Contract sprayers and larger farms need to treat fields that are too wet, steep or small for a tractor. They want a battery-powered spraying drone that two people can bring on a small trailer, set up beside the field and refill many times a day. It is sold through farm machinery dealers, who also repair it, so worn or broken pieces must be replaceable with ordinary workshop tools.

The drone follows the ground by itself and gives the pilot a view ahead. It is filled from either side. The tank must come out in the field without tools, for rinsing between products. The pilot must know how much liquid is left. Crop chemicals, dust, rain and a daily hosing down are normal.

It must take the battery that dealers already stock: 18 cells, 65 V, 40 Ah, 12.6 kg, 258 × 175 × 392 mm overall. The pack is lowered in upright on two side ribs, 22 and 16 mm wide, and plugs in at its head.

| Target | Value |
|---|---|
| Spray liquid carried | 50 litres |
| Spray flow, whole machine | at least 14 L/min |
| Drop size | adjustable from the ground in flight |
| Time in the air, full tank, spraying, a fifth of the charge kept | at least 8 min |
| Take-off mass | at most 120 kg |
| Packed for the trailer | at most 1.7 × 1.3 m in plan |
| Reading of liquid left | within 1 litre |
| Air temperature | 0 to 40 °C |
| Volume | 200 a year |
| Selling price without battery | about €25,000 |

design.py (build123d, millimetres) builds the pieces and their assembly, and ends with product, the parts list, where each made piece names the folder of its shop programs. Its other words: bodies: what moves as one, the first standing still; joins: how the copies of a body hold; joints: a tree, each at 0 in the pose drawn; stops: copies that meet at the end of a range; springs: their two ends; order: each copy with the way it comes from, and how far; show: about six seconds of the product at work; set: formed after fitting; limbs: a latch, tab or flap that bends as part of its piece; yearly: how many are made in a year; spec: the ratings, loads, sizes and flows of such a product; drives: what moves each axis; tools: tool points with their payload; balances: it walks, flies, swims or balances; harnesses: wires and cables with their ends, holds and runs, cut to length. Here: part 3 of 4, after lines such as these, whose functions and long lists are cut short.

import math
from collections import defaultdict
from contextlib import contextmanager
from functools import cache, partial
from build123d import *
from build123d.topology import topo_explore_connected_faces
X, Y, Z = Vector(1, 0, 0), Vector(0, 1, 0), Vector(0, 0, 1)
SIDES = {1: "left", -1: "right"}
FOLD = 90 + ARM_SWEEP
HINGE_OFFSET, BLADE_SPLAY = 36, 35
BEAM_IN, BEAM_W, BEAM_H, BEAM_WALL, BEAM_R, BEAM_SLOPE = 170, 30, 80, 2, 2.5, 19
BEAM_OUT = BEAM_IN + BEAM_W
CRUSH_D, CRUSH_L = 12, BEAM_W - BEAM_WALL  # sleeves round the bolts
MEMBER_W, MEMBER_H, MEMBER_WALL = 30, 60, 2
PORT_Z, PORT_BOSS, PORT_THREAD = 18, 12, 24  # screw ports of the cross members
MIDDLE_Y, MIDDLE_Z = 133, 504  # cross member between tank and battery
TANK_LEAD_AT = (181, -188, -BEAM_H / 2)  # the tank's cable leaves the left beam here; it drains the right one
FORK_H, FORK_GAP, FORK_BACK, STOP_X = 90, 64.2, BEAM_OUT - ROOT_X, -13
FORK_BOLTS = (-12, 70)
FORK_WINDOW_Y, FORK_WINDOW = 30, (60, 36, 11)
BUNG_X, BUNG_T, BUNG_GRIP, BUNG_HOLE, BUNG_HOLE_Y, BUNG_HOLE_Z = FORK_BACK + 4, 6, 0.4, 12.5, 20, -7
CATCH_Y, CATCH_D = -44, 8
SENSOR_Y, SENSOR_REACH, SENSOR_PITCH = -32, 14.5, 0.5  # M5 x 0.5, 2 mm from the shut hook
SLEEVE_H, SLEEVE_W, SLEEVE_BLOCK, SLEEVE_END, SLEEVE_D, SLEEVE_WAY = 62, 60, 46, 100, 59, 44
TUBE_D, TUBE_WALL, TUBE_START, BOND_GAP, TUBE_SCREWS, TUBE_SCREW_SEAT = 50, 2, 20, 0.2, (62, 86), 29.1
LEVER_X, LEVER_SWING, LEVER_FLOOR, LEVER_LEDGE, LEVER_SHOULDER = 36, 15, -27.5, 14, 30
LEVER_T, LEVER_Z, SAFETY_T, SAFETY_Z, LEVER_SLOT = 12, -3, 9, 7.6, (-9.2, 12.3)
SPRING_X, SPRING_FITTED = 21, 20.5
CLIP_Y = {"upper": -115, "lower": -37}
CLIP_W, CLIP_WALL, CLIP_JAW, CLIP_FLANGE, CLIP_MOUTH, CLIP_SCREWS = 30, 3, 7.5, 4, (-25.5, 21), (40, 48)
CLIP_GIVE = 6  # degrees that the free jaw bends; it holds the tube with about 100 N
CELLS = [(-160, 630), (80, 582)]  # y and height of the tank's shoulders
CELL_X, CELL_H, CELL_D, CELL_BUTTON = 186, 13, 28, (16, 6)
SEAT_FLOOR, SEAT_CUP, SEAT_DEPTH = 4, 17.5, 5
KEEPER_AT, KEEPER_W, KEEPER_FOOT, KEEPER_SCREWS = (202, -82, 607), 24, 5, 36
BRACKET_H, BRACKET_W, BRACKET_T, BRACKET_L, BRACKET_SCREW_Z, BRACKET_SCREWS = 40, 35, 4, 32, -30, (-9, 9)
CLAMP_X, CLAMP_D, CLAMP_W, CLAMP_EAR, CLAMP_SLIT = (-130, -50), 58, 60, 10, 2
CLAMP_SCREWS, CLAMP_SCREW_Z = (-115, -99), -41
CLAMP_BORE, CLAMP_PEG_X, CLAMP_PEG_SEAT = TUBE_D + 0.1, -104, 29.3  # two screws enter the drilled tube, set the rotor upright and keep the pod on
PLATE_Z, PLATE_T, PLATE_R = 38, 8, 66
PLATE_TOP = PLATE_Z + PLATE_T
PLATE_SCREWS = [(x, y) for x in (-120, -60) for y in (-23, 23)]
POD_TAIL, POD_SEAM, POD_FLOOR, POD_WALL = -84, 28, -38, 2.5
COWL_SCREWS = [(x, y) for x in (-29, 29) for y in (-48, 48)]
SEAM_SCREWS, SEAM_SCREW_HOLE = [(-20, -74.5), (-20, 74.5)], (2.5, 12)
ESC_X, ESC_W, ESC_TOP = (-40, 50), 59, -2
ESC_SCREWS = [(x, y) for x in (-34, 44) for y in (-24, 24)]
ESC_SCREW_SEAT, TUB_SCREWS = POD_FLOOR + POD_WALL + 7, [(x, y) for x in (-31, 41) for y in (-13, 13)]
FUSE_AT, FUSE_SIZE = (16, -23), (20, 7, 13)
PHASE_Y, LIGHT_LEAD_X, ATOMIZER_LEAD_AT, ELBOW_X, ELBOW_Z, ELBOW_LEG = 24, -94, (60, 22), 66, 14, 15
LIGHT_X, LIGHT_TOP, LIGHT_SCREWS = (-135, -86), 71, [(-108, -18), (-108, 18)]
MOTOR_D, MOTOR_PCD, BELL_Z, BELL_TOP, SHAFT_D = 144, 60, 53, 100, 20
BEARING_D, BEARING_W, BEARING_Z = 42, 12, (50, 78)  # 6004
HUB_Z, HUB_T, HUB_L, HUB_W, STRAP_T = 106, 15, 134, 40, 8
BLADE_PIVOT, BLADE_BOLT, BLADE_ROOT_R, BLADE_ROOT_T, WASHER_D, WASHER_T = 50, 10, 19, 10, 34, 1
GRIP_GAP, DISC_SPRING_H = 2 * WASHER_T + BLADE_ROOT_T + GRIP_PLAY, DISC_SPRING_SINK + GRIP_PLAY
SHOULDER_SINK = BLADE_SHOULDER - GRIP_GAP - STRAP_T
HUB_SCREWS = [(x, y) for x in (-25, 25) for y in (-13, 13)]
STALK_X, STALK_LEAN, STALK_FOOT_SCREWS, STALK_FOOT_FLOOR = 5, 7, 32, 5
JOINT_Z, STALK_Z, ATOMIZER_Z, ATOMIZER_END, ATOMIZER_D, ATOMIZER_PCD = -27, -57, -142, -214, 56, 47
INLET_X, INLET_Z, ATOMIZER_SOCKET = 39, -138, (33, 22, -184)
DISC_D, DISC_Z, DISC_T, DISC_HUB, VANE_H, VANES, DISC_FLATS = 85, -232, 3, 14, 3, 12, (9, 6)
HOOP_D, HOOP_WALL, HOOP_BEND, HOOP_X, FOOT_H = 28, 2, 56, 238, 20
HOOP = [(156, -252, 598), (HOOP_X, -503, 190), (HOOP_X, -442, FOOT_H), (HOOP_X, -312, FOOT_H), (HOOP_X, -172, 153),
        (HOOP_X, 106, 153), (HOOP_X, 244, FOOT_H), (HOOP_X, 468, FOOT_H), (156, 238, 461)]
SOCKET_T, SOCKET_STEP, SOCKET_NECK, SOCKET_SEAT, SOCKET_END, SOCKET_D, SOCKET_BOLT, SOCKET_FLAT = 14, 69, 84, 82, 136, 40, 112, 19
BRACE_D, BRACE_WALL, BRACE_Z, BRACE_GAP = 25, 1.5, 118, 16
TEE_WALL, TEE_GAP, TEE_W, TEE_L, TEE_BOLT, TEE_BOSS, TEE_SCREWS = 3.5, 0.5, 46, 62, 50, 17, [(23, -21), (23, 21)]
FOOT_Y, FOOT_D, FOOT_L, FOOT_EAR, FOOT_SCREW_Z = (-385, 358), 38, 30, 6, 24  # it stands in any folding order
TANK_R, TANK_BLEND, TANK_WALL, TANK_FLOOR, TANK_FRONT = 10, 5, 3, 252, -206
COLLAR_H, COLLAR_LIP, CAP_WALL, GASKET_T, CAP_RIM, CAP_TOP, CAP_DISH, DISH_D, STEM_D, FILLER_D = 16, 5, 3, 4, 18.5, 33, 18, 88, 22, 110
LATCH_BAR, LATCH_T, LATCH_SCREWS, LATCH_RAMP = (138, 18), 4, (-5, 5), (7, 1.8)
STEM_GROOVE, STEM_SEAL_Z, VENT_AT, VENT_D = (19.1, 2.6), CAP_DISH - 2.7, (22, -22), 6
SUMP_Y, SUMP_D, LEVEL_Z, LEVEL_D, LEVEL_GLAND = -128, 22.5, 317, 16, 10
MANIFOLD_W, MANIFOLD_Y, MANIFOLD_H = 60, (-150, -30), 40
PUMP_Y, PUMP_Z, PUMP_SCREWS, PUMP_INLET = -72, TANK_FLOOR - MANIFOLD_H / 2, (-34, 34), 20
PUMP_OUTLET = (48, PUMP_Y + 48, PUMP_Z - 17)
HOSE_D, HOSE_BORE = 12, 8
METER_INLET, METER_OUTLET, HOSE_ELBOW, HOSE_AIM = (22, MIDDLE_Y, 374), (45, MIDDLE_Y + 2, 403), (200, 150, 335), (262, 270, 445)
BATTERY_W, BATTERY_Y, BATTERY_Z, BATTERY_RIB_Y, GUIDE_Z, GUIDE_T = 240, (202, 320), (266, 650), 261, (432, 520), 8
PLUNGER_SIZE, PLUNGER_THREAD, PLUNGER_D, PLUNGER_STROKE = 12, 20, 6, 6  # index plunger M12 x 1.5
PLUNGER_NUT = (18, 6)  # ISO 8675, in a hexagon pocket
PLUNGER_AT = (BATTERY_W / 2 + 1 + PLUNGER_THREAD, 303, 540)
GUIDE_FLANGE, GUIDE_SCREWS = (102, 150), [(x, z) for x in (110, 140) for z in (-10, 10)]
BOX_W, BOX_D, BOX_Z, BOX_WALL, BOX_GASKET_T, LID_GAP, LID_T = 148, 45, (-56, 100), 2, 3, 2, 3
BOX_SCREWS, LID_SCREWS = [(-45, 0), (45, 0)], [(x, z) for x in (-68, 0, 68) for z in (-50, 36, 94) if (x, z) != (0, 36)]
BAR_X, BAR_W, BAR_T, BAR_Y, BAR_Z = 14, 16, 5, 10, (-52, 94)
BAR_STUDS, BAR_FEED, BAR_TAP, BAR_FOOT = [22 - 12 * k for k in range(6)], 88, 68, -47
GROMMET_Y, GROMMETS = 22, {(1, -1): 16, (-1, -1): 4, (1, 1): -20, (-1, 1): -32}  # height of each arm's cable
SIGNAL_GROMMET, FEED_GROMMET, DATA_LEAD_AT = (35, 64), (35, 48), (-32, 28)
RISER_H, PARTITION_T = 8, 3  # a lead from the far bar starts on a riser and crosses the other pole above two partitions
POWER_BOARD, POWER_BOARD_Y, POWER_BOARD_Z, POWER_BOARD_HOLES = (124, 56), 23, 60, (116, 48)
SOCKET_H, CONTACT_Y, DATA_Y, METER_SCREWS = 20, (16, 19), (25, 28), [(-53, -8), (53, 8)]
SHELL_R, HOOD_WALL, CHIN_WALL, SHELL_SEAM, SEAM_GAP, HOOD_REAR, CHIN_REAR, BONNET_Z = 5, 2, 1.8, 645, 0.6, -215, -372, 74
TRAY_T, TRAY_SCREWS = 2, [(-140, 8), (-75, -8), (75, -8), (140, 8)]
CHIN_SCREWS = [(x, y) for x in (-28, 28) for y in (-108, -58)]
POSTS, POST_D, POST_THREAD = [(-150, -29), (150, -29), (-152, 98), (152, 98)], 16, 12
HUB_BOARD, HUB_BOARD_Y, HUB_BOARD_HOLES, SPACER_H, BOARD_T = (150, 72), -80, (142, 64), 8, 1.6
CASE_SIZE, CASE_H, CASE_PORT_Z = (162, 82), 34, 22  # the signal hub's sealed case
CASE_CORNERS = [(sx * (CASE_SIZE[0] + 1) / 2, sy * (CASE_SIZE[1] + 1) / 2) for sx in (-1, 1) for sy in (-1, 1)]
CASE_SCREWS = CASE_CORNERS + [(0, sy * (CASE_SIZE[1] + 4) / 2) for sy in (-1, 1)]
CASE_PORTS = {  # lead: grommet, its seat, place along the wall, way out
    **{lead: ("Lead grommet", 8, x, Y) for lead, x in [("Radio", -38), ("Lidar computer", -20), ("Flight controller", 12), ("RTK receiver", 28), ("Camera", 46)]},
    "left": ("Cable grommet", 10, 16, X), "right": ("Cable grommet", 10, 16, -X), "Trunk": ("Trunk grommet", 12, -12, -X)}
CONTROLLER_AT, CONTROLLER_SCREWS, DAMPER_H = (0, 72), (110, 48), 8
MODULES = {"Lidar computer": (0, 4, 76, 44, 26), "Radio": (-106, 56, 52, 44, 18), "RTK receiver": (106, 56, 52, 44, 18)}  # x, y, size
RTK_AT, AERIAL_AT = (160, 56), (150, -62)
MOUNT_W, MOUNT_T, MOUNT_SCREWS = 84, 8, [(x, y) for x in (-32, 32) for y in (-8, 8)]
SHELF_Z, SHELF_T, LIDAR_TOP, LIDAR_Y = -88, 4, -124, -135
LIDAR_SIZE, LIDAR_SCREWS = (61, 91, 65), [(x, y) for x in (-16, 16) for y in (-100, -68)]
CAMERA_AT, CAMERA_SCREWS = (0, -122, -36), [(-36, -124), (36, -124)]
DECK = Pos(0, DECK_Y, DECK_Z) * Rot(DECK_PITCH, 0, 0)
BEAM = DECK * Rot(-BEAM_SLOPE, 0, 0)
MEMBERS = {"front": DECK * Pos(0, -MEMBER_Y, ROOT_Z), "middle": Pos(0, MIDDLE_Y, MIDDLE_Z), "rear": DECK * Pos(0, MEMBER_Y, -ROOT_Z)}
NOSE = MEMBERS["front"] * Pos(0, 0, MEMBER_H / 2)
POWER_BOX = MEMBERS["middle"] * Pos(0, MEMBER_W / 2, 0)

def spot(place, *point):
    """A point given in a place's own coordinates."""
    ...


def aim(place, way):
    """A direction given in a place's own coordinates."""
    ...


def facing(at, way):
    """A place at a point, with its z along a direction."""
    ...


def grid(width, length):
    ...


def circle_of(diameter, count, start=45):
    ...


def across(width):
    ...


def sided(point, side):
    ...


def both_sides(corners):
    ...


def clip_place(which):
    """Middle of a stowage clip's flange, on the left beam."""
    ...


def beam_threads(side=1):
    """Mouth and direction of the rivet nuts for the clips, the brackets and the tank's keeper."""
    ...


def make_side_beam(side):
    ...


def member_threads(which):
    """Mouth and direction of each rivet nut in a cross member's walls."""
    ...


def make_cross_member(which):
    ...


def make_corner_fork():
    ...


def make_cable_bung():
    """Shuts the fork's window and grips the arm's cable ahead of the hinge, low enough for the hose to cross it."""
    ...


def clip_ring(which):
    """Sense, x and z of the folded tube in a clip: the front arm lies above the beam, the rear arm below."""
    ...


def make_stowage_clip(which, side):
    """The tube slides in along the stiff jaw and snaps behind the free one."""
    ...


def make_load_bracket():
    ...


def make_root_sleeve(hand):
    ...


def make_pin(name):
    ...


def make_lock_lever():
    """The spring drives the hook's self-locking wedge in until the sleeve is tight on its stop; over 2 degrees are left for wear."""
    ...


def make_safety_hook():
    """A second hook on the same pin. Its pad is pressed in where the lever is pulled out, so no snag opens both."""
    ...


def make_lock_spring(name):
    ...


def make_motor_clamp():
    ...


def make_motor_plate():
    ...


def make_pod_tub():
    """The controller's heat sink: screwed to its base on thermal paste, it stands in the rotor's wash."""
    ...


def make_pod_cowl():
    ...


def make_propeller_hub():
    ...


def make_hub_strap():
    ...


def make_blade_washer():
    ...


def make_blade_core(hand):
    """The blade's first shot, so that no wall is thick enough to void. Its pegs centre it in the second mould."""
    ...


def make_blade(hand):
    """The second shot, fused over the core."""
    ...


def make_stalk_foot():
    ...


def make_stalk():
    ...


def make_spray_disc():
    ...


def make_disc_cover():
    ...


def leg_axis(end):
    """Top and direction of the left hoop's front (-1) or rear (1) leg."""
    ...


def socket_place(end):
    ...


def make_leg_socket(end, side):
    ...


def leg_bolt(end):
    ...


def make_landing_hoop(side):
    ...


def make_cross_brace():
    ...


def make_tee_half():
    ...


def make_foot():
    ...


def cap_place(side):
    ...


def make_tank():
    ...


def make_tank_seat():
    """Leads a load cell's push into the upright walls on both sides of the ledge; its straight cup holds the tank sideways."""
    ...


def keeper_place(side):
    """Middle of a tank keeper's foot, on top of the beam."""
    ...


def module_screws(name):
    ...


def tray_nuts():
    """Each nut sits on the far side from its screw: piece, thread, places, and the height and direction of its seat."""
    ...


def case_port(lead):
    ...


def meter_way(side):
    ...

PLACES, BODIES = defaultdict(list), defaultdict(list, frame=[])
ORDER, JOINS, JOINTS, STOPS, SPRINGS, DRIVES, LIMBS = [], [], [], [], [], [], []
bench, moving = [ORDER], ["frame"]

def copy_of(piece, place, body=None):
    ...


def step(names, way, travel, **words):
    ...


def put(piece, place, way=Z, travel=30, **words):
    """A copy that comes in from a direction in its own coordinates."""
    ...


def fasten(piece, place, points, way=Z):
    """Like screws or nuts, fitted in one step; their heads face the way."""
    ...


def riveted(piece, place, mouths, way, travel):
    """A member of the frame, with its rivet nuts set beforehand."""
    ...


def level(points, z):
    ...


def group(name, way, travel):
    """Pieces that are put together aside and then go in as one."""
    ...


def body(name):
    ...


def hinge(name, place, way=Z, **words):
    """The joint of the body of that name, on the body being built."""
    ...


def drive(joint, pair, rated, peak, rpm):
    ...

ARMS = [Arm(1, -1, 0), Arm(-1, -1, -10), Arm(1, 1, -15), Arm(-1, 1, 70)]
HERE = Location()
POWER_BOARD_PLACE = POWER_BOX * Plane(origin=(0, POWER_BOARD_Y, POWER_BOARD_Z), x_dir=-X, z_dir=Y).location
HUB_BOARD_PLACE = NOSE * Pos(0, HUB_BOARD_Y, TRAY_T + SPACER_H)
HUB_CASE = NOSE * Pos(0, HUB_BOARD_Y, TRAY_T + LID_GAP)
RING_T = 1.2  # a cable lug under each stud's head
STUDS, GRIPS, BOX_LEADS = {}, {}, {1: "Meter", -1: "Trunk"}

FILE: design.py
def build_frame():
    riveted("Middle cross member", MEMBERS["middle"], member_threads("middle"), Z, 30)
    put("Power box", POWER_BOX, Y)
    fasten("Rubber washer", POWER_BOX, [(x, BOX_WALL, z) for x, z in BOX_SCREWS], Y)
    fasten("Button screw M4x10", POWER_BOX, [(x, BOX_WALL + 0.8, z) for x, z in BOX_SCREWS], Y)
    face = BAR_Y + BAR_T
    for side in SIDES:
        put("Busbar", POWER_BOX * Pos(side * BAR_X, BAR_Y, 0), Y, 45)
        put(f"{BOX_LEADS[side]} grommet", POWER_BOX * facing((side * BOX_W / 2, *SIGNAL_GROMMET), X * side), Z, 10)
        GRIPS[side] = put("Cable grommet", POWER_BOX * facing((side * BOX_W / 2, *FEED_GROMMET), X * side), Z, 10)
    fasten("Tapping screw 2.9x13", POWER_BOX, both_sides([(BAR_X, face, BAR_FOOT)]), Y)
    put("Battery socket", POWER_BOX)
    fasten("Tapping screw 2.9x13", POWER_BOX, both_sides([(40, 10, BOX_Z[1] + 4)]))
    fasten("Button screw M5x8", POWER_BOX, both_sides([(BAR_X, face + 3, BAR_FEED)]), Y)
    for arm in ARMS:
        z = GROMMETS[arm.side, arm.end]
        arm.grommet = put("Power grommet", POWER_BOX * facing((arm.side * BOX_W / 2, GROMMET_Y, z), X * arm.side), Z, 10)
        for pole in (1, -1):  # the lead from the far bar passes between the near bar's studs
            at, far = Vector(pole * BAR_X, face, z - 6 * pole), pole != arm.side
            if far:
                fasten("Lug riser", POWER_BOX, [at], Y)
                at += Y * RISER_H
            STUDS[arm.name, pole] = fasten(f"Button screw M5x{8 + RISER_H * far}", POWER_BOX, [at + Y * RING_T], Y)[0], at
    fasten("Board spacer", POWER_BOX, both_sides([(BAR_X, face, BAR_TAP)]), Y)
    put("Power board", POWER_BOARD_PLACE)
    fasten("Tapping screw 2.9x13", POWER_BOARD_PLACE, level(grid(*POWER_BOARD_HOLES), BOARD_T))
    fasten("Screw M3x6", POWER_BOARD_PLACE, both_sides([(BAR_X, BAR_TAP - POWER_BOARD_Z, BOARD_T)]))
    for side in SIDES:
        riveted(f"Side beam {SIDES[side]}", BEAM, beam_threads(side), X * side, 30)
        for piece, x in (("Crush sleeve 12x28", BEAM_OUT - CRUSH_L), ("Washer M8", BEAM_OUT), ("Screw M8x50", BEAM_OUT + 1.6)):
            fasten(piece, MEMBERS["middle"], [(side * x, 0, z) for z in (-PORT_Z, PORT_Z)], X * side)
    GRIPS["beam"] = put("Cable grommet", BEAM * facing(TANK_LEAD_AT, -Z), Z, 10)
    riveted("Front cross member", MEMBERS["front"], member_threads("front"), Z, 90)
    riveted("Rear cross member", MEMBERS["rear"], member_threads("rear"), Z, 100)
    for arm in ARMS:
        fasten("Crush sleeve 12x28", arm.fork, [(FORK_BACK - CRUSH_L, y, z) for y in FORK_BOLTS for z in (-PORT_Z, PORT_Z)], X)
        arm.corner = put("Corner fork", arm.fork, X)
        fasten("Screw M8x60", arm.fork, [(FORK_BACK + 12, FORK_BOLTS[0], z) for z in (-PORT_Z, PORT_Z)], X)
        arm.bung = put("Cable bung", arm.fork * Plane(origin=(BUNG_X + BUNG_T * (arm.hand < 0), FORK_WINDOW_Y, 0), x_dir=Y, z_dir=X * arm.hand).location, Z * arm.hand, 100)
        JOINS.append([arm.bung, arm.corner, "press"])
        arm.sensor = put("Lock sensor", arm.fork * facing((FORK_BACK, SENSOR_Y, 0), -X), Z, 18)


def build_landing_gear():
    hoops = {}
    for side in SIDES:
        corners = [arm for arm in ARMS if arm.side == side]
        with group(f"{SIDES[side]} hoop", -Z, 120):
            hoops[side] = put(f"Landing hoop {SIDES[side]}", HERE)
            for y in FOOT_Y:
                place = Pos(side * HOOP_X, y, FOOT_H)
                JOINS.append([put("Foot", place, along=hoops[side]), hoops[side], "clamp"])
                fasten("Flanged screw M4x20", place, [(side * FOOT_EAR, 0, FOOT_SCREW_Z)], X * side)
                fasten("Flanged locknut M4", place, [(-side * FOOT_EAR, 0, FOOT_SCREW_Z)], X * -side)
            for arm in corners:
                step([copy_of(f"Leg socket {arm.name}", socket_place(arm.end))], -Vector(sided(tuple(leg_axis(arm.end)[1]), side)), 60)
                at, way = (Vector(sided(tuple(v), side)) for v in leg_bolt(arm.end))
                fasten("Button screw M5x45", HERE, [at + way * SOCKET_FLAT], way)
                fasten("Locknut M5", HERE, [at - way * SOCKET_FLAT], -way)
        for arm in corners:
            fasten("Screw M8x60", arm.fork, [(FORK_BACK - BEAM_W - SOCKET_T, FORK_BOLTS[1], z) for z in (-PORT_Z, PORT_Z)], -X)
    for low, high in ((HOOP[3], HOOP[4]), (HOOP[6], HOOP[5])):
        rise = (Vector(high) - Vector(low)).normalized()
        middle = Vector(0, *low[1:]) + rise * ((BRACE_Z - FOOT_H) / rise.Z)
        place = Plane(origin=middle, x_dir=X, z_dir=X.cross(rise) * math.copysign(1, rise.Y)).location
        tees = {side: place * Rot(0, 0, 90 + 90 * side) * Pos(-HOOP_X, 0, 0) for side in SIDES}
        lower = {side: put("Tee half", tee * Rot(180, 0, 0), Z, 18) for side, tee in tees.items()}
        put("Cross brace", place)
        for side, tee in tees.items():
            JOINS.extend([half, hoops[side], "clamp"] for half in (lower[side], put("Tee half", tee)))
            for screw, points, z in (("Button screw M4x16", TEE_SCREWS, TEE_GAP + TEE_WALL), ("Button screw M4x40", [(TEE_BOLT, 0)], TEE_BOSS)):
                fasten(screw, tee, level(points, z))
                fasten("Locknut M4", tee, level(points, -z), -Z)


def plunger_nut_place(at, side, up):
    return Plane(origin=sided(at, side), x_dir=up, z_dir=X * -side).offset(PLUNGER_THREAD - PLUNGER_NUT[1]).location


def fit_frame():
    for side in SIDES:
        flip = Pos((side - 1) * BEAM_OUT, 0, 0)
        for which in CLIP_Y:
            clip, (up, x, z) = put(f"{which.title()} clip {SIDES[side]}", flip * clip_place(which), X * side), clip_ring(which)
            corners = [(side * (x - 35), -CLIP_W, z), (side * (x + 35), CLIP_W, z + up * 35)]
            root = spot(flip * clip_place(which), side * (x - (TUBE_D + CLIP_JAW) / 2), 0, z)
            LIMBS.append({"name": f"{which} {SIDES[side]} jaw", "of": clip, "box": [list(map(bound, *corners)) for bound in (min, max)],
                          "at": list(root), "axis": list(aim(DECK, Y * -side * up)), "range": [0, CLIP_GIVE]})
            fasten("Button screw M4x12", flip * clip_place(which), [(side * CLIP_FLANGE, *at) for at in grid(*CLIP_SCREWS)], X * side)
        for y, shoulder in CELLS:
            base = shoulder - SEAT_FLOOR - CELL_H
            place = Pos(side * (BEAM_OUT + BRACKET_T), y, base) * Rot(0, 0, 90 - 90 * side)
            put("Load bracket", place, X, 40)
            fasten("Button screw M4x12", place, [(0, at, BRACKET_SCREW_Z) for at in BRACKET_SCREWS], X)
            put("Load cell", Pos(side * CELL_X, y, base), Z, 10)
        put("Tank keeper", keeper_place(side))
        put("Plunger nut", plunger_nut_place(KEEPER_AT, side, aim(BEAM, Z)), Z, 8)
        fasten("Button screw M4x12", keeper_place(side), [(0, y, KEEPER_FOOT) for y in across(KEEPER_SCREWS)])
        put(f"Battery guide {SIDES[side]}", HERE, -Y, 10)
        put("Plunger nut", plunger_nut_place(PLUNGER_AT, side, Z), Z, 8)
        fasten("Button screw M4x16", MEMBERS["rear"], [(side * x, -MEMBER_W / 2 - GUIDE_T, z) for x, z in GUIDE_SCREWS], -Y)
    meter = put("Flow meter", HERE, -Z)
    fasten("Button screw M4x12", MEMBERS["middle"], level(METER_SCREWS, -MEMBER_H / 2 - 4), -Z)
    for side in SIDES:
        pipe = put("Feed pipe", facing(sided(METER_OUTLET, side), meter_way(side)))
        JOINS.extend([[pipe, meter, "press"], [put("Hose elbow", elbow_place(side), -Z), pipe, "press"]])  # push-in collets with O-rings


def elbow_place(side):
    at, back = Vector(sided(HOSE_ELBOW, side)), -meter_way(side)
    onward = Vector(sided(HOSE_AIM, side)) - at
    return Plane(origin=at, x_dir=onward - back * onward.dot(back), z_dir=back).location


def build_arm(arm):
    fold, jaw = f"{arm.name} arm", f"{'upper' if arm.end < 0 else 'lower'} {SIDES[arm.side]} jaw"
    hooks = {f"{arm.name} lever": ("Lock lever", "Lock spring", arm.hand * LEVER_Z), f"{arm.name} safety": ("Safety hook", "Safety spring", arm.hand * SAFETY_Z)}
    pin, pivot = arm.root * Pos(0, arm.hand * HINGE_OFFSET, 0), arm.lock * Pos(LEVER_X, CATCH_Y, 0)
    ready = {**arm.stowed, **dict.fromkeys(hooks, LEVER_SWING), jaw: CLIP_GIVE}  # the tube itself pushes the clip's jaw aside
    if arm.end < 0:
        rear = ARMS[2 + ARMS.index(arm)]
        ready |= {**rear.stowed, f"{rear.name} arm": FOLD}
    hinge(fold, pin, Z * arm.hand, range=[0, FOLD], after=ready, holds_by="hand")  # the lever holds it open, the clip folded
    with body(fold):
        with group(fold, aim(arm.root, X), 70):
            sleeve = put(f"Root sleeve {'CCW' if arm.hand > 0 else 'CW'}", arm.root)
            for face in (1, -1):
                JOINS.append([put("Hinge bush", pin * facing((0, 0, face * SLEEVE_H / 2), Z * face)), sleeve, "press"])
            arm.pipe = put("Arm tube", arm.tube, X, 90)
            JOINS.append([arm.pipe, sleeve, "glue"])
            fasten("Button screw M4x6", arm.tube, [(x, 0, TUBE_SCREW_SEAT) for x in TUBE_SCREWS])
            levers = {}
            for lock, (hook, coil, z) in hooks.items():
                seat = arm.lock * facing((SPRING_X, LEVER_FLOOR, z), -Y)
                SPRINGS.append({"copy": put(coil, seat), "from": [fold, list(seat.position)], "to": [lock, list(spot(seat, 0, 0, SPRING_FITTED))]})
                hinge(lock, pivot * Pos(0, 0, z), -Z, range=[0, LEVER_SWING])
                with body(lock):
                    levers[lock] = put(hook, pivot * Pos(0, 0, z), -Y)
            put("Lever screw", arm.root * Pos(LEVER_X, arm.hand * CATCH_Y, LEVER_SLOT[0]), Z, 45)
    put("Hinge pin", pin * Pos(0, 0, FORK_H / 2), Z, 110)
    fasten("Locknut M10", pin, [(0, 0, -FORK_H / 2)], -Z)
    post = arm.root * Pos(0, arm.hand * CATCH_Y, 0)
    catch = put("Catch pin", post * Pos(0, 0, FORK_H / 2), Z, 110)
    fasten("Flanged locknut M6", post, [(0, 0, -FORK_H / 2)], -Z)
    STOPS.append({"joint": fold, "at": 0, "between": [sleeve, arm.corner]})
    for lock, lever in levers.items():
        STOPS.extend([{"joint": lock, "at": 0, "between": [lever, catch]}, {"joint": lock, "at": LEVER_SWING, "between": [lever, sleeve]}])
    with body(fold):
        build_pod(arm)
        if arm.end > 0:
            build_atomizer(arm)


def build_pod(arm):
    pod, rotor = arm.pod, f"{arm.name} rotor"
    JOINS.append([put("Motor clamp", pod, X, 90), arm.pipe, "clamp"])
    for side in SIDES:
        fasten("Button screw M4x6", pod, [(CLAMP_PEG_X, side * CLAMP_PEG_SEAT, 0)], Y * side)
    fasten("Screw M5x20", pod, [(x, CLAMP_EAR, CLAMP_SCREW_Z) for x in CLAMP_SCREWS], Y)
    put("Motor plate", pod)
    fasten("Screw M5x16", pod, level(PLATE_SCREWS, PLATE_TOP - 5))
    put("Pod cowl", pod)
    fasten("Button screw M4x10", pod, level(COWL_SCREWS, PLATE_TOP + POD_WALL))
    hinge(rotor, pod * Pos(0, 0, BELL_TOP), Z * -arm.hand)
    motor = [copy_of("Motor stator", pod), copy_of("Motor bell", arm.rotor, rotor)]
    rings = [copy_of(ring, pod * Pos(0, 0, z), on) for z in BEARING_Z for ring, on in (("Motor bearing outer ring", None), ("Motor bearing inner ring", rotor))]
    step(motor + rings, aim(pod, Z), 30)
    drive(rotor, motor, 17, 37, 2290)
    fasten("Screw M6x16", pod, level(circle_of(MOTOR_PCD, 4), PLATE_Z), -Z)
    arm.stator, arm.light = motor[0], copy_of("Position light", pod)
    step([arm.light, copy_of("Light lens", pod)], aim(pod, Z), 30)
    fasten("Screw M4x25", pod, level(LIGHT_SCREWS, LIGHT_TOP - 6))
    fasten("Controller standoff", pod, level(ESC_SCREWS, PLATE_Z), -Z)
    arm.controller = put("Motor controller", pod, -Z)
    fasten("Screw M4x35", pod, level(ESC_SCREWS, ESC_SCREW_SEAT), -Z)
    if arm.end > 0:
        JOINS.append([put("Atomizer fuse", pod * Pos(*FUSE_AT, ESC_TOP), Z, 10), arm.controller, "press"])
        with group(f"{arm.name} tub", aim(pod, -Z), 80):
            put("Pod tub", pod)
            arm.elbow = put("Pod elbow", pod * Pos(ELBOW_X, 0, POD_FLOOR), Z, 90)
            put("Elbow nut", pod * facing((ELBOW_X, 0, POD_FLOOR), -Z))
            arm.outlet = put("Cable grommet", pod * facing((*ATOMIZER_LEAD_AT, POD_FLOOR), -Z), Z, 10)
    else:
        put("Pod tub", pod, -Z, 80)
    fasten("Button screw M4x10", pod, level(TUB_SCREWS, POD_FLOOR), -Z)
    fasten("Tapping screw 2.9x13", pod, level(SEAM_SCREWS, POD_SEAM + POD_WALL))


def build_atomizer(arm):
    foot, stalk, spinner = arm.pod * Pos(STALK_X, 0, POD_FLOOR), arm.stalk, f"{SIDES[arm.side]} disc"
    with group(f"{SIDES[arm.side]} stalk foot", aim(foot, -Z), 30):
        put("Stalk foot", foot)
        put("Nut M8", stalk * Pos(0, 0, JOINT_Z + STALK_FOOT_FLOOR))
    fasten("Screw M4x16", foot, level(grid(STALK_FOOT_SCREWS, STALK_FOOT_SCREWS), -7), -Z)
    put("Rubber joint", stalk * Pos(0, 0, STALK_Z), -Z)
    put("Stalk", stalk * Pos(0, 0, STALK_Z), -Z)
    hinge(spinner, stalk * Pos(0, 0, DISC_Z))
    motor = [copy_of("Atomizer motor", stalk), copy_of("Atomizer rotor", stalk, spinner)]
    step(motor, aim(stalk, -Z), 30)
    drive(spinner, motor, 0.3, 0.45, 15000)
    arm.atomizer = motor[0]
    for x, y in circle_of(ATOMIZER_PCD, 4):
        screw = copy_of("Screw M3x12", stalk * Pos(x, y, ATOMIZER_Z + 5))
        bench[-1].append({"put": [screw], "path": [list(aim(stalk, move)) for move in (Z * 14, Y * math.copysign(80, y))]})
    with body(spinner):
        with group(spinner, aim(stalk, -Z), 30):
            JOINS.append([put("Spray disc", stalk * Pos(0, 0, DISC_Z)), put("Disc cover", stalk * Pos(0, 0, DISC_Z + DISC_T + VANE_H)), "weld"])
        fasten("Locknut M6", stalk, [(0, 0, DISC_Z)], -Z)


def build_propeller(arm):
    hub = arm.rotor * Pos(0, 0, HUB_Z)
    with body(f"{arm.name} rotor"):
        put("Propeller hub", hub)
        seats = [hub * Rot(0, 0, turn) * Pos(BLADE_PIVOT, 0, HUB_T) for turn in (0, 180)]
        for number, seat in enumerate(seats, 1):
            name, middle = f"{arm.name} blade {number}", seat * Pos(0, 0, WASHER_T + BLADE_ROOT_T / 2)
            washer = put("Blade washer", seat)
            with body(name), group(name, aim(hub, Z), 30):
                core, blade = (put(f"{piece} {'CCW' if arm.hand < 0 else 'CW'}", middle) for piece in ("Blade core", "Blade"))
                JOINS.append([blade, core, "overmould"])
                JOINS.append([put("Blade bush", middle * Pos(0, 0, -BLADE_ROOT_T / 2)), blade, "press"])
            hinge(name, middle, range=[-90, 90], holds_by=[washer, blade])
            put("Blade washer", middle * Pos(0, 0, BLADE_ROOT_T / 2))
            put("Disc spring", middle * Pos(0, 0, BLADE_ROOT_T / 2 + WASHER_T), Z, 10)
        put("Hub strap", hub * Pos(0, 0, HUB_T + GRIP_GAP))
        for seat in seats:  # 6 N m: the shoulder is a shear pin
            put("Blade screw", seat * Pos(0, 0, -SHOULDER_SINK), Z, 45)
        fasten("Button screw M5x45", hub, level(HUB_SCREWS, HUB_T + GRIP_GAP + STRAP_T))


def build_nose():
    with group("tray", aim(NOSE, Z), 30):
        tray = put("Nose tray", NOSE)
        for piece, _, points, z, way in tray_nuts():
            JOINS.extend([nut, tray, "press"] for nut in fasten(piece, NOSE, level(points, z), way))
        put("Case gasket", HUB_CASE * Pos(0, 0, -LID_GAP), Z, 10)
        put("Hub case", HUB_CASE)
        fasten("Tapping screw 2.9x13", HUB_CASE, level(CASE_CORNERS, -LID_GAP - TRAY_T), -Z)
        for lead, (grommet, *_) in CASE_PORTS.items():
            GRIPS[lead] = put(grommet, HUB_CASE * case_port(lead), Z, 10)
    fasten("Button screw M4x10", NOSE, level(TRAY_SCREWS, TRAY_T))
    put("Signal hub", HUB_BOARD_PLACE)
    fasten("Screw M3x6", HUB_BOARD_PLACE, level(grid(*HUB_BOARD_HOLES), BOARD_T))
    controller = NOSE * Pos(*CONTROLLER_AT, TRAY_T + DAMPER_H)
    fasten("Damper", controller, level(grid(*CONTROLLER_SCREWS), -DAMPER_H))
    put("Flight controller", controller)
    fasten("Screw M3x6", controller, level(grid(*CONTROLLER_SCREWS), 3))
    for name, (x, y, *_) in MODULES.items():
        put(name, NOSE * Pos(x, y, TRAY_T))
        fasten("Screw M3x8", NOSE, level(module_screws(name), TRAY_T + 3))
    fasten("RTK antenna", NOSE, level(both_sides([RTK_AT]), TRAY_T))
    fasten("Radio aerial", NOSE, level(both_sides([AERIAL_AT]), 0), -Z)
    put("Chin", HERE, aim(NOSE, -Y), 140)
    fasten("Rubber washer", NOSE, level(CHIN_SCREWS, -CHIN_WALL), -Z)
    fasten("Button screw M4x8", NOSE, level(CHIN_SCREWS, -CHIN_WALL - 0.8), -Z)
    with group("sensors", aim(NOSE, -Z), 100):
        put("Sensor mount", NOSE)
        step([copy_of("Lidar", NOSE), copy_of("Lidar window", NOSE)], aim(NOSE, -Z), 30)
        fasten("Screw M3x10", NOSE, level(LIDAR_SCREWS, LIDAR_TOP + 4))
        hinge("camera", NOSE * Pos(CAMERA_AT), X, range=[-15, 75])
        camera = [copy_of("Camera yoke", NOSE), copy_of("Camera head", NOSE * Pos(CAMERA_AT), "camera")]
        step(camera, aim(NOSE, Z), 40)
        drive("camera", camera, 0.1, 0.15, 20)
        fasten("Screw M3x10", NOSE, level(CAMERA_SCREWS, SHELF_Z - SHELF_T), -Z)
    fasten("Button screw M4x16", NOSE, level(MOUNT_SCREWS, -MEMBER_H - MOUNT_T), -Z)


def build_filler(side):
    """A quarter turn of the knob brings the bar under the collar's lip and onto its stops, where the gasket's and the stem seal's friction keep it."""
    place, cap, latch = cap_place(side), f"{SIDES[side]} cap", f"{SIDES[side]} cap latch"
    hinge(cap, place, type="slide", range=[0, 60], comes_out=True, after={latch: 90}, holds_by="hand")  # unlatched, it is lifted off
    with group(f"{SIDES[side]} filler", aim(place, Z), 40):
        collar = put("Filler collar", place)
        with body(cap):
            gasket = put("Cap gasket", place * Pos(0, 0, (COLLAR_H + CAP_RIM - GASKET_T) / 2))
            JOINS.append([gasket, lid := put("Filler cap", place), "glue"])
            put("Vent valve", place * Pos(*VENT_AT, CAP_DISH), Z, 10)
            hinge(latch, place, range=[0, 90])
            with body(latch):
                with group(f"{SIDES[side]} knob", aim(place, Z), 30):
                    put("Cap knob", place)
                    put("Stem seal", place * Pos(0, 0, STEM_SEAL_Z), -Z, 12)
                bar = put("Latch bar", place * Pos(0, 0, COLLAR_H - CAP_WALL - LATCH_T), -Z)
                STOPS.extend({"joint": latch, "at": at, "between": [bar, lid]} for at in (0, 90))
                fasten("Tapping screw 2.9x13", place, [(x, 0, COLLAR_H - CAP_WALL - LATCH_T) for x in LATCH_SCREWS], -Z)
    return collar


def fit_plungers(what, at):
    """One on each side. Drawn and given a quarter turn, a plunger stays back, so both hands are free to lift."""
    for side, name in SIDES.items():
        place, latch = Plane(origin=sided(at, side), x_dir=Y, z_dir=X * side).location, f"{name} {what} latch"
        unit = [copy_of(f"{what.title()} latch", place), copy_of(f"{what.title()} latch pin", place, latch)]
        hinge(latch, place, type="slide", range=[0, PLUNGER_STROKE], holds_by=unit)
        step(unit, X * side, 30)


def build_tank():
    with group("tank", Z, 480):
        tank = put("Tank", HERE)
        JOINS.append([put("Sump manifold", HERE, -Z), tank, "weld"])
        seats = [put("Tank seat", Pos(side * CELL_X, *cell) * Rot(0, 0, 90 - 90 * side), -Z, 10) for side in SIDES for cell in CELLS]
        lugs = [put("Tank lug", Pos(0, *KEEPER_AT[1:]) * Rot(0, 0, 90 - 90 * side), -Z, 10) for side in SIDES]
        JOINS.extend([piece, tank, "weld"] for piece in seats + lugs)
        port = facing((0, TANK_FRONT, LEVEL_Z), -Y)
        grommet = put("Tank grommet", port, Z, 10)
        JOINS.append([put("Level sensor", port, Z, 50), grommet, "press"])
        put("Sump strainer", Pos(0, SUMP_Y, TANK_FLOOR - MANIFOLD_H), -Z, 45)
        put("Manifold plug", facing((0, MANIFOLD_Y[1], PUMP_Z), Y))
        for side in SIDES:
            name, place = f"{SIDES[side]} pump", facing((side * MANIFOLD_W / 2, PUMP_Y, PUMP_Z), X * side)
            put("Pump seal", place * Pos(0, 0, 0.8))
            hinge(name, place)
            pump = [copy_of(f"Pump {SIDES[side]}", HERE), copy_of(f"Impeller {SIDES[side]}", place, name)]
            step(pump, X * side, 20)
            drive(name, pump, 0.04, 0.08, 9000)
            fasten("Tapping screw 4.2x19", HERE, [(side * (MANIFOLD_W / 2 + 5), PUMP_Y + y, PUMP_Z) for y in PUMP_SCREWS], X * side)
            JOINS.append([put("Inlet strainer", cap_place(side), Z, 90), tank, "rests"])
            JOINS.append([build_filler(side), tank, "weld"])
    JOINS.extend([seat, f"Load cell-{k}", "rests"] for k, seat in enumerate(seats, 1))
    fit_plungers("tank", KEEPER_AT)


def close_up():
    lid = POWER_BOX * Plane(origin=(0, BOX_D, 0), x_dir=-X, z_dir=Y).location
    put("Box gasket", lid, Z, 10)
    put("Box lid", lid * Pos(0, 0, LID_GAP), Z, 10)
    fasten("Tapping screw 2.9x13", lid, level(LID_SCREWS, LID_GAP + LID_T))
    put("Case gasket", HUB_CASE * Pos(0, 0, CASE_H), Z, 10)
    put("Case lid", HUB_CASE * Pos(0, 0, CASE_H + LID_GAP), Z, 10)
    fasten("Tapping screw 2.9x13", HUB_CASE, level(CASE_SCREWS, CASE_H + LID_GAP + LID_T))
    with group("hood", Z, 120):
        hood = put("Hood", HERE)
        JOINS.extend([put("Hood post", NOSE * Pos(*at, TRAY_T), -Z, 60), hood, "glue"] for at in POSTS)
    fasten("Screw M4x12", NOSE, level(POSTS, 0), -Z)
    battery = put("Battery", HERE, Z, 380)
    JOINS.extend([battery, f"Battery guide {name}-1", "rests"] for name in SIDES.values())
    fit_plungers("battery", PLUNGER_AT)


build_frame()
build_landing_gear()
fit_frame()
for each in ARMS:
    build_arm(each)
build_nose()
build_tank()
for each in ARMS:
    build_propeller(each)
close_up()


# ---- Wiring ----
# VBAT      battery, 65 V, 185 A in a full hover, 540 A for seconds: socket, busbars, 10 mm2 silicone (75 A) to each motor controller. The pack's switch cuts all drives.
# PUMP_L, PUMP_R  VBAT behind a 2 A fuse each: tank feed, 250 V M17 plug, pump (0.75 A, 1.4 A peak). No pack voltage enters the nose.
# +12V_FC   own fuse and converter, 1 A: the flight controller alone (0.33 A), by the motor link.
# +12V_AV   own fuse and converter, 1 A: hub, radio, RTK receiver, and the flight controller's second input (0.85 A in all).
# +12V_SN, +12V_WET  +12V_AV behind a resettable fuse each: the lock sensors; the flow meter and level switch.
# +12V_PC, +12V_LD   a third fuse and two converters, 1 A each: lidar computer, camera and its servo; lidar.
# CAN       250 kbit/s, screened, with a PWM line to each arm as its reserve: flight controller and motor controllers only.
# AUX       the second CAN bus, twisted: battery gauge, pumps, flow meter, hub, lidar computer.
# Each motor controller feeds its motor, its light and, at the rear behind a 10 A fuse, its atomizer (7.7 A). No motor has a brake or encoder.

CAN, AUX, BRIDGE = ["CANH", "CANL", "GND"], ["AUX_H", "AUX_L"], ["+3V3", "CELL_P", "CELL_N", "GND"]
LINK = ["+12V_FC", "GND", "CANH", "CANL", "PWM1", "PWM2", "PWM3", "PWM4"]
TRUNK = ["+12V_AV", "GND", "+12V_PC", "+12V_LD", "GND", "+12V_SN", *AUX, "LOCK3", "LOCK4", "LEVEL", "VSENSE"]
TANK_NETS = ["PUMP_L", "PUMP_R", "GND", "GND", *AUX, "+12V_WET", "LEVEL"]
POWER_SOCKETS = {  # JST PH: x, y, angle, nets
    **{f"J{3 + k}": (-arm.side * (26 - 7 * arm.end), -22, 0, [*CAN, f"PWM{k + 1}"]) for k, arm in enumerate(ARMS)},
    "J7": (47, 3, 90, TRUNK), "J8": (-49, 1.5, 90, ["+12V_SN", "LOCK3", "GND"]), "J9": (46, 23, 0, ["+12V_SN", "LOCK4", "GND"]), "J10": (-49, -9, 90, ["+12V_WET", "GND", *AUX]),
    "J11": (39, -8, 90, LINK), "J12": (-42, -9, 90, TANK_NETS), "J13": (32, 9, 0, [*AUX, "GND"])}
HUB_SOCKETS = {  # like plugs have their supply on the same pins; the 3.3 V load cells take JST GH, which mates with no 12 V socket
    "J1": (-48, -12, 90, TRUNK), "J2": (6, 16, 0, ["+12V_AV", "GND", *AUX, "RC_TX", "RC_RX", "RTK_TX", "RTK_RX"]),
    "J3": (-38, 16, 0, ["+12V_AV", "GND", "RC_TX", "RC_RX", "VIDEO"]), "J4": (25, 16, 0, ["+12V_AV", "GND", "RTK_TX", "RTK_RX"]),
    "J5": (-21, 16, 0, ["+12V_PC", "+12V_LD", "GND", "GND", *AUX]), "J6": (41, 16, 0, ["+12V_PC", "GND", "TILT", "VIDEO"]),
    **{f"J{8 + k}": (side * 54, 28, 90, ["+12V_SN", f"LOCK{k + 1}", "GND"]) for k, side in enumerate(SIDES)},
    **{f"J{10 + 2 * k + n}": (side * 54, 16 - 13 * n, 90, BRIDGE, "GH") for k, side in enumerate(SIDES) for n in (0, 1)}}
BULLETS = {"pitch": 9, "amps": 90, "mm2": 10, "keyed": "by colour and sex"}  # sleeved 6 mm plugs
TANK_PLUG = {"by": "M17 8", "at": [178, -112, 450]}
HARNESSES = []


def harness(name, after, ends, runs, holds=None, **conductors):
    HARNESSES.append({"name": name, "after": after, "ends": ends, "holds": holds or {}, "runs": runs, **conductors})


def end_on(copy, place, at, out, by="lead", **words):
    return {"on": copy, "by": by, "at": list(spot(place, *at)), "out": list(aim(place, out)), **words}


def board_end(board, ref):
    return {"board": f"{board}-1", "ref": ref, "keyed": "by its label and the length of its branch", "fitted_in_place": True}


def hold(place, at, along, **words):
    return {"at": list(spot(place, *at)), "along": list(aim(place, along)), **words}


def taped(copy, place, at, along, side=1):
    return hold(place, sided(at, side), sided(tuple(along), side), by="tape", on=copy)


def via(place, *points, side=1):
    return [list(spot(place, *sided(p, side))) for p in points]


def colour_of(net):
    return "black" if net == "GND" else "red" if net.startswith(("+", "PUMP")) else {"CANH": "yellow", "CANL": "green", "AUX_H": "orange", "AUX_L": "blue"}.get(net, "white")


def wires(nets, first, second, amps=0.1, pins=None, gauge=None):
    """A wire from each pin of a socket, or from those named, to the other end's pins in turn; the AUX bus is a pair of its own."""
    def kind(net):
        supply = colour_of(net) in ("red", "black")
        return [f"{gauge or ('AWG24' if supply and amps > 0.5 else 'AWG26')} {colour_of(net)}", amps if supply else 0.05]
    return [[nets[pin - 1], f"{first}.{pin}", f"{second}.{k}", *kind(nets[pin - 1])] for k, pin in enumerate(pins or range(1, len(nets) + 1), 1) if nets[pin - 1] not in AUX]

def aux_pair(nets, first, second, pins=None):
    cores = [[nets[pin - 1], str(pin), str(k), colour_of(nets[pin - 1]), 0.05] for k, pin in enumerate(pins or range(1, len(nets) + 1), 1) if nets[pin - 1] in AUX]
    return [{"kind": "2x0.14 twisted pair", "d": 2, "from": first, "to": second, "cores": cores}] * bool(cores)


def screened(nets, first, second, diameter, skipped=0):
    cores = [[net, str(k), str(k + skipped), colour_of(net), 0.35 if net[0] == "+" else 0.05] for k, net in enumerate(nets, 1)]
    return [{"kind": f"{len(nets)}x0.14 screened cable, twisted pairs", "d": diameter, "from": first, "to": second, "cores": cores}]


def box_hold(side, at, grommet):
    return hold(POWER_BOX, (side * (BOX_W - BOX_WALL) / 2, *at), X * side, by=grommet)


def case_hold(lead):
    return hold(HUB_CASE * case_port(lead), (0, 0, -BOX_WALL / 2), Z, by=GRIPS[lead])


def wire_arm(number, arm):
    side, title, z, ref = arm.side, arm.name.capitalize(), GROMMETS[arm.side, arm.end], f"J{3 + number}"
    lugs = {name: end_on(STUDS[arm.name, pole][0], POWER_BOX, STUDS[arm.name, pole][1], X * side, "ring M5", row=list(Y)) for name, pole in (("plus", 1), ("minus", -1))}
    if arm.end < 0:
        frame = via(HERE, (128, 180, MIDDLE_Z + z), (168, 175, 505), (183, MIDDLE_Y, 504), (183, 100, 508), side=side) + via(BEAM, (183, 0, -12), (189, -160, -6), side=side)
    else:
        frame = via(HERE, (128, 165, MIDDLE_Z + z), (168, 182, 484), (184, 222, 476), side=side)
    nets, amps = POWER_SOCKETS[ref][3], 47 if arm.end < 0 else 55
    # One sealed plug with four signal pins between its two bullets
    pins = {str(k): list(spot(arm.pod, ESC_X[0], y, up - 12)) for k, (y, up) in enumerate([(-8, 0), (8, 0), *grid(3, 3)], 1)}
    harness(f"{title} arm", arm.light,
            {**lugs, "can": board_end("Power board", ref), "strip": hold(POWER_BOX, (side * 42, GROMMET_Y + 1, z), X * side, by="strip"),
             "esc": end_on(arm.controller, arm.pod, (ESC_X[0], 0, -12), -X, "bullet", pins=pins, **BULLETS)},
            [["plus", 64 - 15 * side, "grommet"], ["minus", 64 + 15 * side, "grommet"], {"via": ["can", 72 - z + 12 * arm.end, "strip"], "cover": "twisted"}, ["strip", 31, "grommet"],
             {"via": ["grommet", 625 if arm.end < 0 else 275, *frame, *via(arm.fork, (-69, 70, 0), (-70, 38, 0)), "bung"], "cover": "braid"},
             ["bung", 855 + 15 * side, *via(arm.tube, (20, 0, -8), (400, 0, -12)), "esc"]],
            {"grommet": box_hold(side, (GROMMET_Y, z), arm.grommet),
             "bung": hold(arm.fork, (BUNG_X + BUNG_T / 2, BUNG_HOLE_Y, BUNG_HOLE_Z * arm.hand), X, by=arm.bung)},
            wires=[["VBAT", "plus.1", "esc.1", "10 mm2 silicone red", amps], ["GND", "minus.1", "esc.2", "10 mm2 silicone black", amps], *wires(nets, "can", "strip")],
            cables=screened(nets, "strip", "esc", 4, 2))
    row = list(aim(arm.pod, X))
    harness(f"{title} motor", arm.controller,
            {"esc": end_on(arm.controller, arm.pod, (-4, ESC_W / 2, -11), Y, "bullet", row=row, **BULLETS), "motor": end_on(arm.stator, arm.pod, (0, PHASE_Y, PLATE_TOP), -Z, row=row, pitch=7)},
            [["esc", 130, *via(arm.pod, (-2, 64, 6), (0, 44, 24)), "motor"]], wires=[[phase, f"esc.{k}", f"motor.{k}", "10 mm2 silicone black", 71] for k, phase in enumerate("UVW", 1)])
    harness(f"{title} light", arm.controller,
            {"esc": end_on(arm.controller, arm.pod, (-12, -22, ESC_TOP), Z, "JST GH 2", row=row), "light": end_on(arm.light, arm.pod, (LIGHT_LEAD_X, 0, PLATE_TOP), -Z)},
            [{"via": ["esc", 120, *via(arm.pod, (-26, -12, 28), (-55, 0, 33), (-84, 0, 33)), "light"], "cover": "sleeve"}], wires=wires(["+12V", "GND"], "esc", "light", 0.25))


def hose(name, after, first, second, length, *points, colour="white"):
    harness(name, after, {"a": first, "b": second}, [["a", length, *points, "b"]], cables=[{"kind": f"{colour} PU hose 12x8", "d": HOSE_D, "from": "a", "to": "b"}])


def plumb(arm):
    side, title = arm.side, SIDES[arm.side].title()
    hose(f"{title} pump hose", "@tank", end_on(f"Pump {SIDES[side]}-1", HERE, sided(PUMP_OUTLET, side), Y, "fitting"),
         end_on("Flow meter-1", HERE, sided(METER_INLET, side), -Z, "fitting"), 260, colour="black")
    hose(f"{title} arm hose", arm.controller, end_on(f"Hose elbow-{1 + (side < 0)}", elbow_place(side), (31, 0, 0), X, "fitting"),
         end_on(arm.elbow, arm.pod, (ELBOW_X - ELBOW_LEG, 0, ELBOW_Z), -X, "fitting"), 1120 + 5 * side,
         *via(HERE, (250, 222, 420), side=side), *via(arm.fork, (-6, 60, -4 * arm.hand), (-14, 25, 8 * arm.hand)), *via(arm.tube, (10, 0, 9), (400, 0, 10), (700, 0, 12)))
    hose(f"{title} stalk hose", arm.atomizer, end_on(arm.elbow, arm.pod, (ELBOW_X, 0, POD_FLOOR - 16), -Z, "fitting"), end_on(arm.atomizer, arm.stalk, (INLET_X, 0, INLET_Z), Z, "fitting"), 137)
    harness(f"{title} atomizer", arm.controller,
            {"esc": end_on(arm.controller, arm.pod, (18, 23, ESC_TOP), Z, "MR30 3", row=list(aim(arm.pod, X))),
             "motor": end_on(arm.atomizer, arm.stalk, ATOMIZER_SOCKET, Z, "M12 power 3", after=arm.atomizer, fitted_in_place=True)},
            [["esc", 125, *via(arm.pod, (36, 36, 29), (58, 32, 8)), "grommet", 148, "motor"]],
            {"grommet": hold(arm.pod, (*ATOMIZER_LEAD_AT, POD_FLOOR + 1), -Z, by=arm.outlet, after=f"@{arm.name} tub")},
            cables=[{"kind": "3x1 cable", "d": 5.6, "from": "esc", "to": "motor", "cores": [["SPRAY", "1", "1", "red", 7.7], ["GND", "2", "2", "black", 7.7], ["PWM", "3", "3", "white", 0.05]]}])


def wire_frame(number, side):
    """From the signal hub down through the tray to the lock sensor and the load cells."""
    beam, front, rear = f"Side beam {SIDES[side]}-1", ARMS[number], ARMS[2 + number]
    lock, cells = f"J{8 + number}", [f"J{10 + 2 * number + n}" for n in (0, 1)]
    sensor_tail = (FORK_BACK - 14, SENSOR_Y, 0)
    ends = {ref: board_end("Signal hub", ref) for ref in [lock, *cells]}
    runs = [[ref, 35, "case"] for ref in ends]
    ends["lock"] = end_on(front.sensor, front.fork, sensor_tail, -X)
    ends |= {f"cell{n}": end_on(f"Load cell-{2 * number + n + 1}", HERE, (side * CELL_X, y - CELL_D / 2, z - 13.5), -Y) for n, (y, z) in enumerate(CELLS)}
    holds = {"case": case_hold(SIDES[side]), "window": hold(NOSE, (side * 106, -62, 1), -Z, by="glue", on="Nose tray-1"),
             "member": taped("Front cross member-1", NOSE, (120, 0, -MEMBER_H - 3.5), Y, side),
             "fore": taped(beam, BEAM, (192, -205, -43.5), Y, side), "aft": taped(beam, BEAM, (BEAM_OUT + 2, 25, -28), Z, side)}
    sleeved = [["case", 40, "window", 105, "member", 168, *via(HERE, (130, -262, 530), side=side), "fore"], ["window", 115, "lock"],
               ["fore", 175, *via(HERE, (208, -172, 528), (210, -192, 575), (202, -204, 614), side=side), "cell0"], ["aft", 125, *via(HERE, (204, 24, 550), (192, 30, 570), side=side), "cell1"],
               ["fore", 310, *via(HERE, (196, -120, 465), (190, -50, 425), (196, 14, 450)), "aft"] if side > 0 else ["fore", 265, *via(HERE, (190, -60, 485), (198, 10, 466), side=side), "aft"]]
    harness(f"{SIDES[side].title()} frame", "Signal hub-1", ends, runs + [{"via": run, "cover": "braid"} for run in sleeved], holds,
            wires=wires(HUB_SOCKETS[lock][3], lock, "lock") + [w for n, ref in enumerate(cells) for w in wires(BRIDGE, ref, f"cell{n}")])

    # From the power board to the rear lock sensor, and to the flow meter (left) or along the beam to the nose (right)
    other = "J10" if side > 0 else "J7"
    ends, nets = {ref: board_end("Power board", ref) for ref in (lock, other)}, POWER_SOCKETS[other][3]
    runs = [[lock, 34 - 5 * side, "grommet"], [other, 35, "grommet"]]
    ends["lock"] = end_on(rear.sensor, rear.fork, sensor_tail, -X)
    holds = {"grommet": box_hold(side, SIGNAL_GROMMET, f"{BOX_LEADS[side]} grommet-1"),
             "beam": taped(beam, BEAM, (176, 225, BEAM_H / 2 + 2), Y, side), "member": taped("Rear cross member-1", MEMBERS["rear"], (152, 0, MEMBER_H / 2 + 2), Y, side)}
    sleeved = [["grommet", 147, "beam", 128, "member", 85, *via(MEMBERS["rear"], (152, 30, 16), side=side), "lock"]]
    if side > 0:
        ends["far"] = end_on("Flow meter-1", HERE, (46, MIDDLE_Y, 436), X)
        sleeved.append(["grommet", 225, *via(HERE, (100, 196, 540), (96, 190, 460)), "far"])
    else:
        ends["far"] = board_end("Signal hub", "J1")
        holds["case"] = case_hold("Trunk")
        sleeved.append(["grommet", 835, *via(HERE, (-130, 182, 560), (-172, 168, 520), (-182, MIDDLE_Y, 512)), *via(BEAM, (-178, 0, 4), (-178, -200, 6)),
                        *via(NOSE, (-177, 82, -26), (-180, 10, 6), (-182, -30, 14), (-165, -78, 20), (-125, -92, 26)), "case"])
        runs.append(["case", 38, "far"])
    harness(BOX_LEADS[side], "Signal hub-1", ends, runs + [{"via": run, "cover": "braid"} for run in sleeved], holds,
            wires=wires(POWER_SOCKETS[lock][3], lock, "lock") + wires(nets, other, "far", 0.1 if side > 0 else 1), cables=aux_pair(nets, other, "far"))


def wire_feeds():
    """From the power board: to the battery's gauge, through the left beam to the tank, and through the right one to the flight controller."""
    nets = POWER_SOCKETS["J13"][3]
    harness("Battery data", "Power board-1", {"board": board_end("Power board", "J13"), "socket": end_on("Battery socket-1", POWER_BOX, (*DATA_LEAD_AT, BOX_Z[1]), -Z)},
            [["board", 41, "socket"]], wires=wires(nets, "board", "socket"), cables=aux_pair(nets, "board", "socket"))
    into_beam = [(130, 192, 546), (174, 190, 514), (190, 160, 522), (191, MIDDLE_Y, 534)]
    harness("Tank feed", "Signal hub-1", {"board": board_end("Power board", "J12"), "tank": {**TANK_PLUG, "out": [0, -0.7, 0.7], "mates": "Tank.plug"}},
            [["board", 38, "grommet"], {"via": ["grommet", 520, *via(HERE, *into_beam), *via(BEAM, (186, 60, 22), (178, -150, -8)), "beam", 54, "tank"], "cover": "braid"}],
            {"grommet": box_hold(1, FEED_GROMMET, GRIPS[1]), "beam": hold(BEAM, Vector(TANK_LEAD_AT) + Z, -Z, by=GRIPS["beam"])},
            wires=wires(TANK_NETS, "board", "tank", 0.75), cables=aux_pair(TANK_NETS, "board", "tank"))
    harness("Motor link", "Radio aerial-2",
            {"board": board_end("Power board", "J11"), "strip": hold(POWER_BOX, (-60, *FEED_GROMMET), -X, by="strip"), "unit": end_on("Flight controller-1", NOSE, (-50, 62, 27), -X, "M8 8")},
            [{"via": ["board", 25, "strip"], "cover": "twisted"},
             ["strip", 13, "grommet", 815, *via(HERE, *into_beam, side=-1), *via(BEAM, (-193, 0, 26), (-193, -200, 28)),
              *via(NOSE, (-192, 0, 4), (-186, -46, 8), (-158, -54, 8)), "tray", 115, *via(NOSE, (-118, 40, 25)), "unit"]],
            {"grommet": box_hold(-1, FEED_GROMMET, GRIPS[-1]), "tray": taped("Nose tray-1", NOSE, (-124, -16, TRAY_T + 3), Y)},
            wires=wires(LINK, "board", "strip", 0.35), cables=screened(LINK, "strip", "unit", 5))


def wire_tank():
    pumps = {name: end_on(f"Pump {name}-1", HERE, (side * 110, PUMP_Y + 26, PUMP_Z), Y) for side, name in SIDES.items()}
    runs = [["plug", 52, "flank", 140, *via(HERE, (140, 2, 326)), "split"], ["split", 115, "left"], ["split", 110, "belly", 165, *via(HERE, (-100, -5, 250)), "right"],
            ["split", 165, "keel", 175, *via(HERE, (30, -200, 270), (4, -232, 298)), "level"]]
    tapes = {"flank": ((167, -32, 392), (0, 0.7, -0.7)), "split": ((91.2, -6.6, 311.2), (-1, 0, -0.26)), "belly": ((-10, -25.7, 299.2), -X), "keel": ((70.3, -130, 259.5), -Y)}
    pins = {"left": (1, 3, 5, 6), "right": (2, 4, 5, 6)}
    harness("Tank", "@tank", {"plug": {**TANK_PLUG, "out": [0, 0.7, -0.7], "mates": "Tank feed.tank"}, **pumps,
                              "level": end_on("Level sensor-1", HERE, (0, TANK_FRONT - LEVEL_GLAND, LEVEL_Z), -Y, row=list(X), pitch=3)},
            [{"via": run, "cover": "braid"} for run in runs], {name: taped("Tank-1", HERE, *tape) for name, tape in tapes.items()},
            wires=[w for name in pumps for w in wires(TANK_NETS, "plug", name, 0.75, pins[name])] + wires(TANK_NETS, "plug", "level", 0.1, (7, 8)),
            cables=[pair for name in pumps for pair in aux_pair(TANK_NETS, "plug", name, pins[name])])


def wire_nose():
    leads = [("Flight controller", "J2", (0, 40, 26), 90, [(12, -16, 33), (2, 22, 32)]), ("Radio", "J3", (-106, 34, 10), 120, [(-50, -16, 32), (-96, 8, 24)]),
             ("RTK receiver", "J4", (106, 34, 10), 135, [(36, -14, 33), (92, 4, 20)]), ("Lidar computer", "J5", (-20, -18, 22), 23, [])]
    for name, ref, at, length, points in leads:
        nets = HUB_SOCKETS[ref][3]
        harness(f"{name} lead", "Radio aerial-2", {"hub": board_end("Signal hub", ref), "unit": end_on(f"{name}-1", NOSE, at, -Y)},
                [["hub", 30, "case"], {"via": ["case", length, *via(NOSE, *points), "unit"], "cover": "sleeve"}], {"case": case_hold(name)},
                wires=wires(nets, "hub", "unit", 0.5), cables=aux_pair(nets, "hub", "unit"))
    harness("Camera lead", "@sensors", {"hub": board_end("Signal hub", "J6"), "unit": end_on("Camera yoke-1", NOSE, (12, -105.5, -79), Y)},
            [["hub", 30, "case"], {"via": ["case", 90, *via(NOSE, (43, -23, 8)), "member", 115, "unit"], "cover": "sleeve"}],
            {"case": case_hold("Camera"), "member": taped("Front cross member-1", NOSE, (12, -MEMBER_W / 2 - 2, -40), -Z)}, wires=wires(HUB_SOCKETS["J6"][3], "hub", "unit", 0.2))
    harness("Lidar lead", "@sensors", {"computer": end_on("Lidar computer-1", NOSE, (-38, -2, 16), -X, "M8 6"), "unit": end_on("Lidar-1", NOSE, (-14, -44, -150), Y)},
            [{"via": ["computer", 140, *via(NOSE, (-90, -10, 15), (-96, -24, 0), (-80, -26, -52)), "member", 155, *via(NOSE, (-45, 16, -105)), "unit"], "cover": "braid"}],
            {"member": taped("Front cross member-1", NOSE, (-66, 0, -MEMBER_H - 2), Y)},
            wires=wires(["+12V_LD", "GND", "TX_P", "TX_N", "RX_P", "RX_N"], "computer", "unit", 0.75, gauge="AWG26"))
    for number, (side, name) in enumerate(SIDES.items(), 1):
        for unit, aerial, x, tip, out, near, far in [
                ("RTK receiver", "RTK antenna", 106, (side * 154, 56, 42), X * -side, [95, (124, 96, 26), (128, 72, 42)], [290, (80, 100, 30), (0, 85, 48), (-110, 58, 44)]),
                ("Radio", "Radio aerial", -106, (side * AERIAL_AT[0], AERIAL_AT[1], 6), Z, [220, (-126, 96, 26), (-130, 20, 32), (-136, -48, 34)], [365, (-80, 98, 28), (-55, 40, 50), (110, -45, 42)])]:
            beside = side * x > 0
            length, *points = near if beside else far
            socket = end_on(f"{unit}-1", NOSE, (x + math.copysign(12, x if beside else -x), 78, 10), Y)
            harness(f"{aerial} {name}", "Radio aerial-2", {"unit": socket, "aerial": end_on(f"{aerial}-{number}", NOSE, tip, out)},
                    [["unit", length, *via(NOSE, *points), "aerial"]], cables=[{"kind": "coax", "d": 1.4, "from": "unit", "to": "aerial"}])


for index, each in enumerate(ARMS):
    wire_arm(index, each)
for index, each in enumerate(ARMS[2:]):
    plumb(each)
    wire_frame(index, each.side)
wire_feeds()
wire_tank()
wire_nose()


def copies(piece, shape):
    return [place * shape for place in PLACES[piece]]


if __name__ == "__main__":
    assembly = Compound(children=[
        *copies("Side beam left", make_side_beam(1)),  # Side beam left
        *copies("Side beam right", make_side_beam(-1)),  # Side beam right
        *copies("Front cross member", make_cross_member("front")),  # Front cross member
        *copies("Middle cross member", make_cross_member("middle")),  # Middle cross member
        *copies("Rear cross member", make_cross_member("rear")),  # Rear cross member
        *copies("Corner fork", make_corner_fork()),  # Corner fork
        *copies("Upper clip left", make_stowage_clip("upper", 1)),  # Upper clip left
        *copies("Upper clip right", make_stowage_clip("upper", -1)),  # Upper clip right
        *copies("Lower clip left", make_stowage_clip("lower", 1)),  # Lower clip left
        *copies("Lower clip right", make_stowage_clip("lower", -1)),  # Lower clip right
        *copies("Cable bung", make_cable_bung()),  # Cable bung
        *copies("Load bracket", make_load_bracket()),  # Load bracket
        *copies("Root sleeve CCW", make_root_sleeve(1)),  # Root sleeve CCW
        *copies("Root sleeve CW", make_root_sleeve(-1)),  # Root sleeve CW
        *copies("Hinge pin", make_pin("Hinge pin")),  # Hinge pin
        *copies("Catch pin", make_pin("Catch pin")),  # Catch pin
        *copies("Lock lever", make_lock_lever()),  # Lock lever
        *copies("Safety hook", make_safety_hook()),  # Safety hook
        *copies("Lock spring", make_lock_spring("Lock spring")),  # Lock spring
        *copies("Safety spring", make_lock_spring("Safety spring")),  # Safety spring
        *copies("Motor clamp", make_motor_clamp()),  # Motor clamp
        *copies("Motor plate", make_motor_plate()),  # Motor plate
        *copies("Pod tub", make_pod_tub()),  # Pod tub
        *copies("Pod cowl", make_pod_cowl()),  # Pod cowl
        *copies("Propeller hub", make_propeller_hub()),  # Propeller hub
        *copies("Hub strap", make_hub_strap()),  # Hub strap
        *copies("Blade washer", make_blade_washer()),  # Blade washer
        *copies("Blade core CCW", make_blade_core(1)),  # Blade core CCW
        *copies("Blade core CW", make_blade_core(-1)),  # Blade core CW
        *copies("Blade CCW", make_blade(1)),  # Blade CCW
        *copies("Blade CW", make_blade(-1)),  # Blade CW
        *copies("Stalk foot", make_stalk_foot()),  # Stalk foot
        *copies("Stalk", make_stalk()),  # Stalk
        *copies("Spray disc", make_spray_disc()),  # Spray disc
        *copies("Disc cover", make_disc_cover()),  # Disc cover
        *copies("Leg socket front left", make_leg_socket(-1, 1)),  # Leg socket front left
        *copies("Leg socket front right", make_leg_socket(-1, -1)),  # Leg socket front right
        *copies("Leg socket rear left", make_leg_socket(1, 1)),  # Leg socket rear left
        *copies("Leg socket rear right", make_leg_socket(1, -1)),  # Leg socket rear right
        *copies("Landing hoop left", make_landing_hoop(1)),  # Landing hoop left
        *copies("Landing hoop right", make_landing_hoop(-1)),  # Landing hoop right
        *copies("Cross brace", make_cross_brace()),  # Cross brace
        *copies("Tee half", make_tee_half()),  # Tee half
        *copies("Foot", make_foot()),  # Foot
        *copies("Tank", make_tank()),  # Tank
        *copies("Tank seat", make_tank_seat()),  # Tank seat
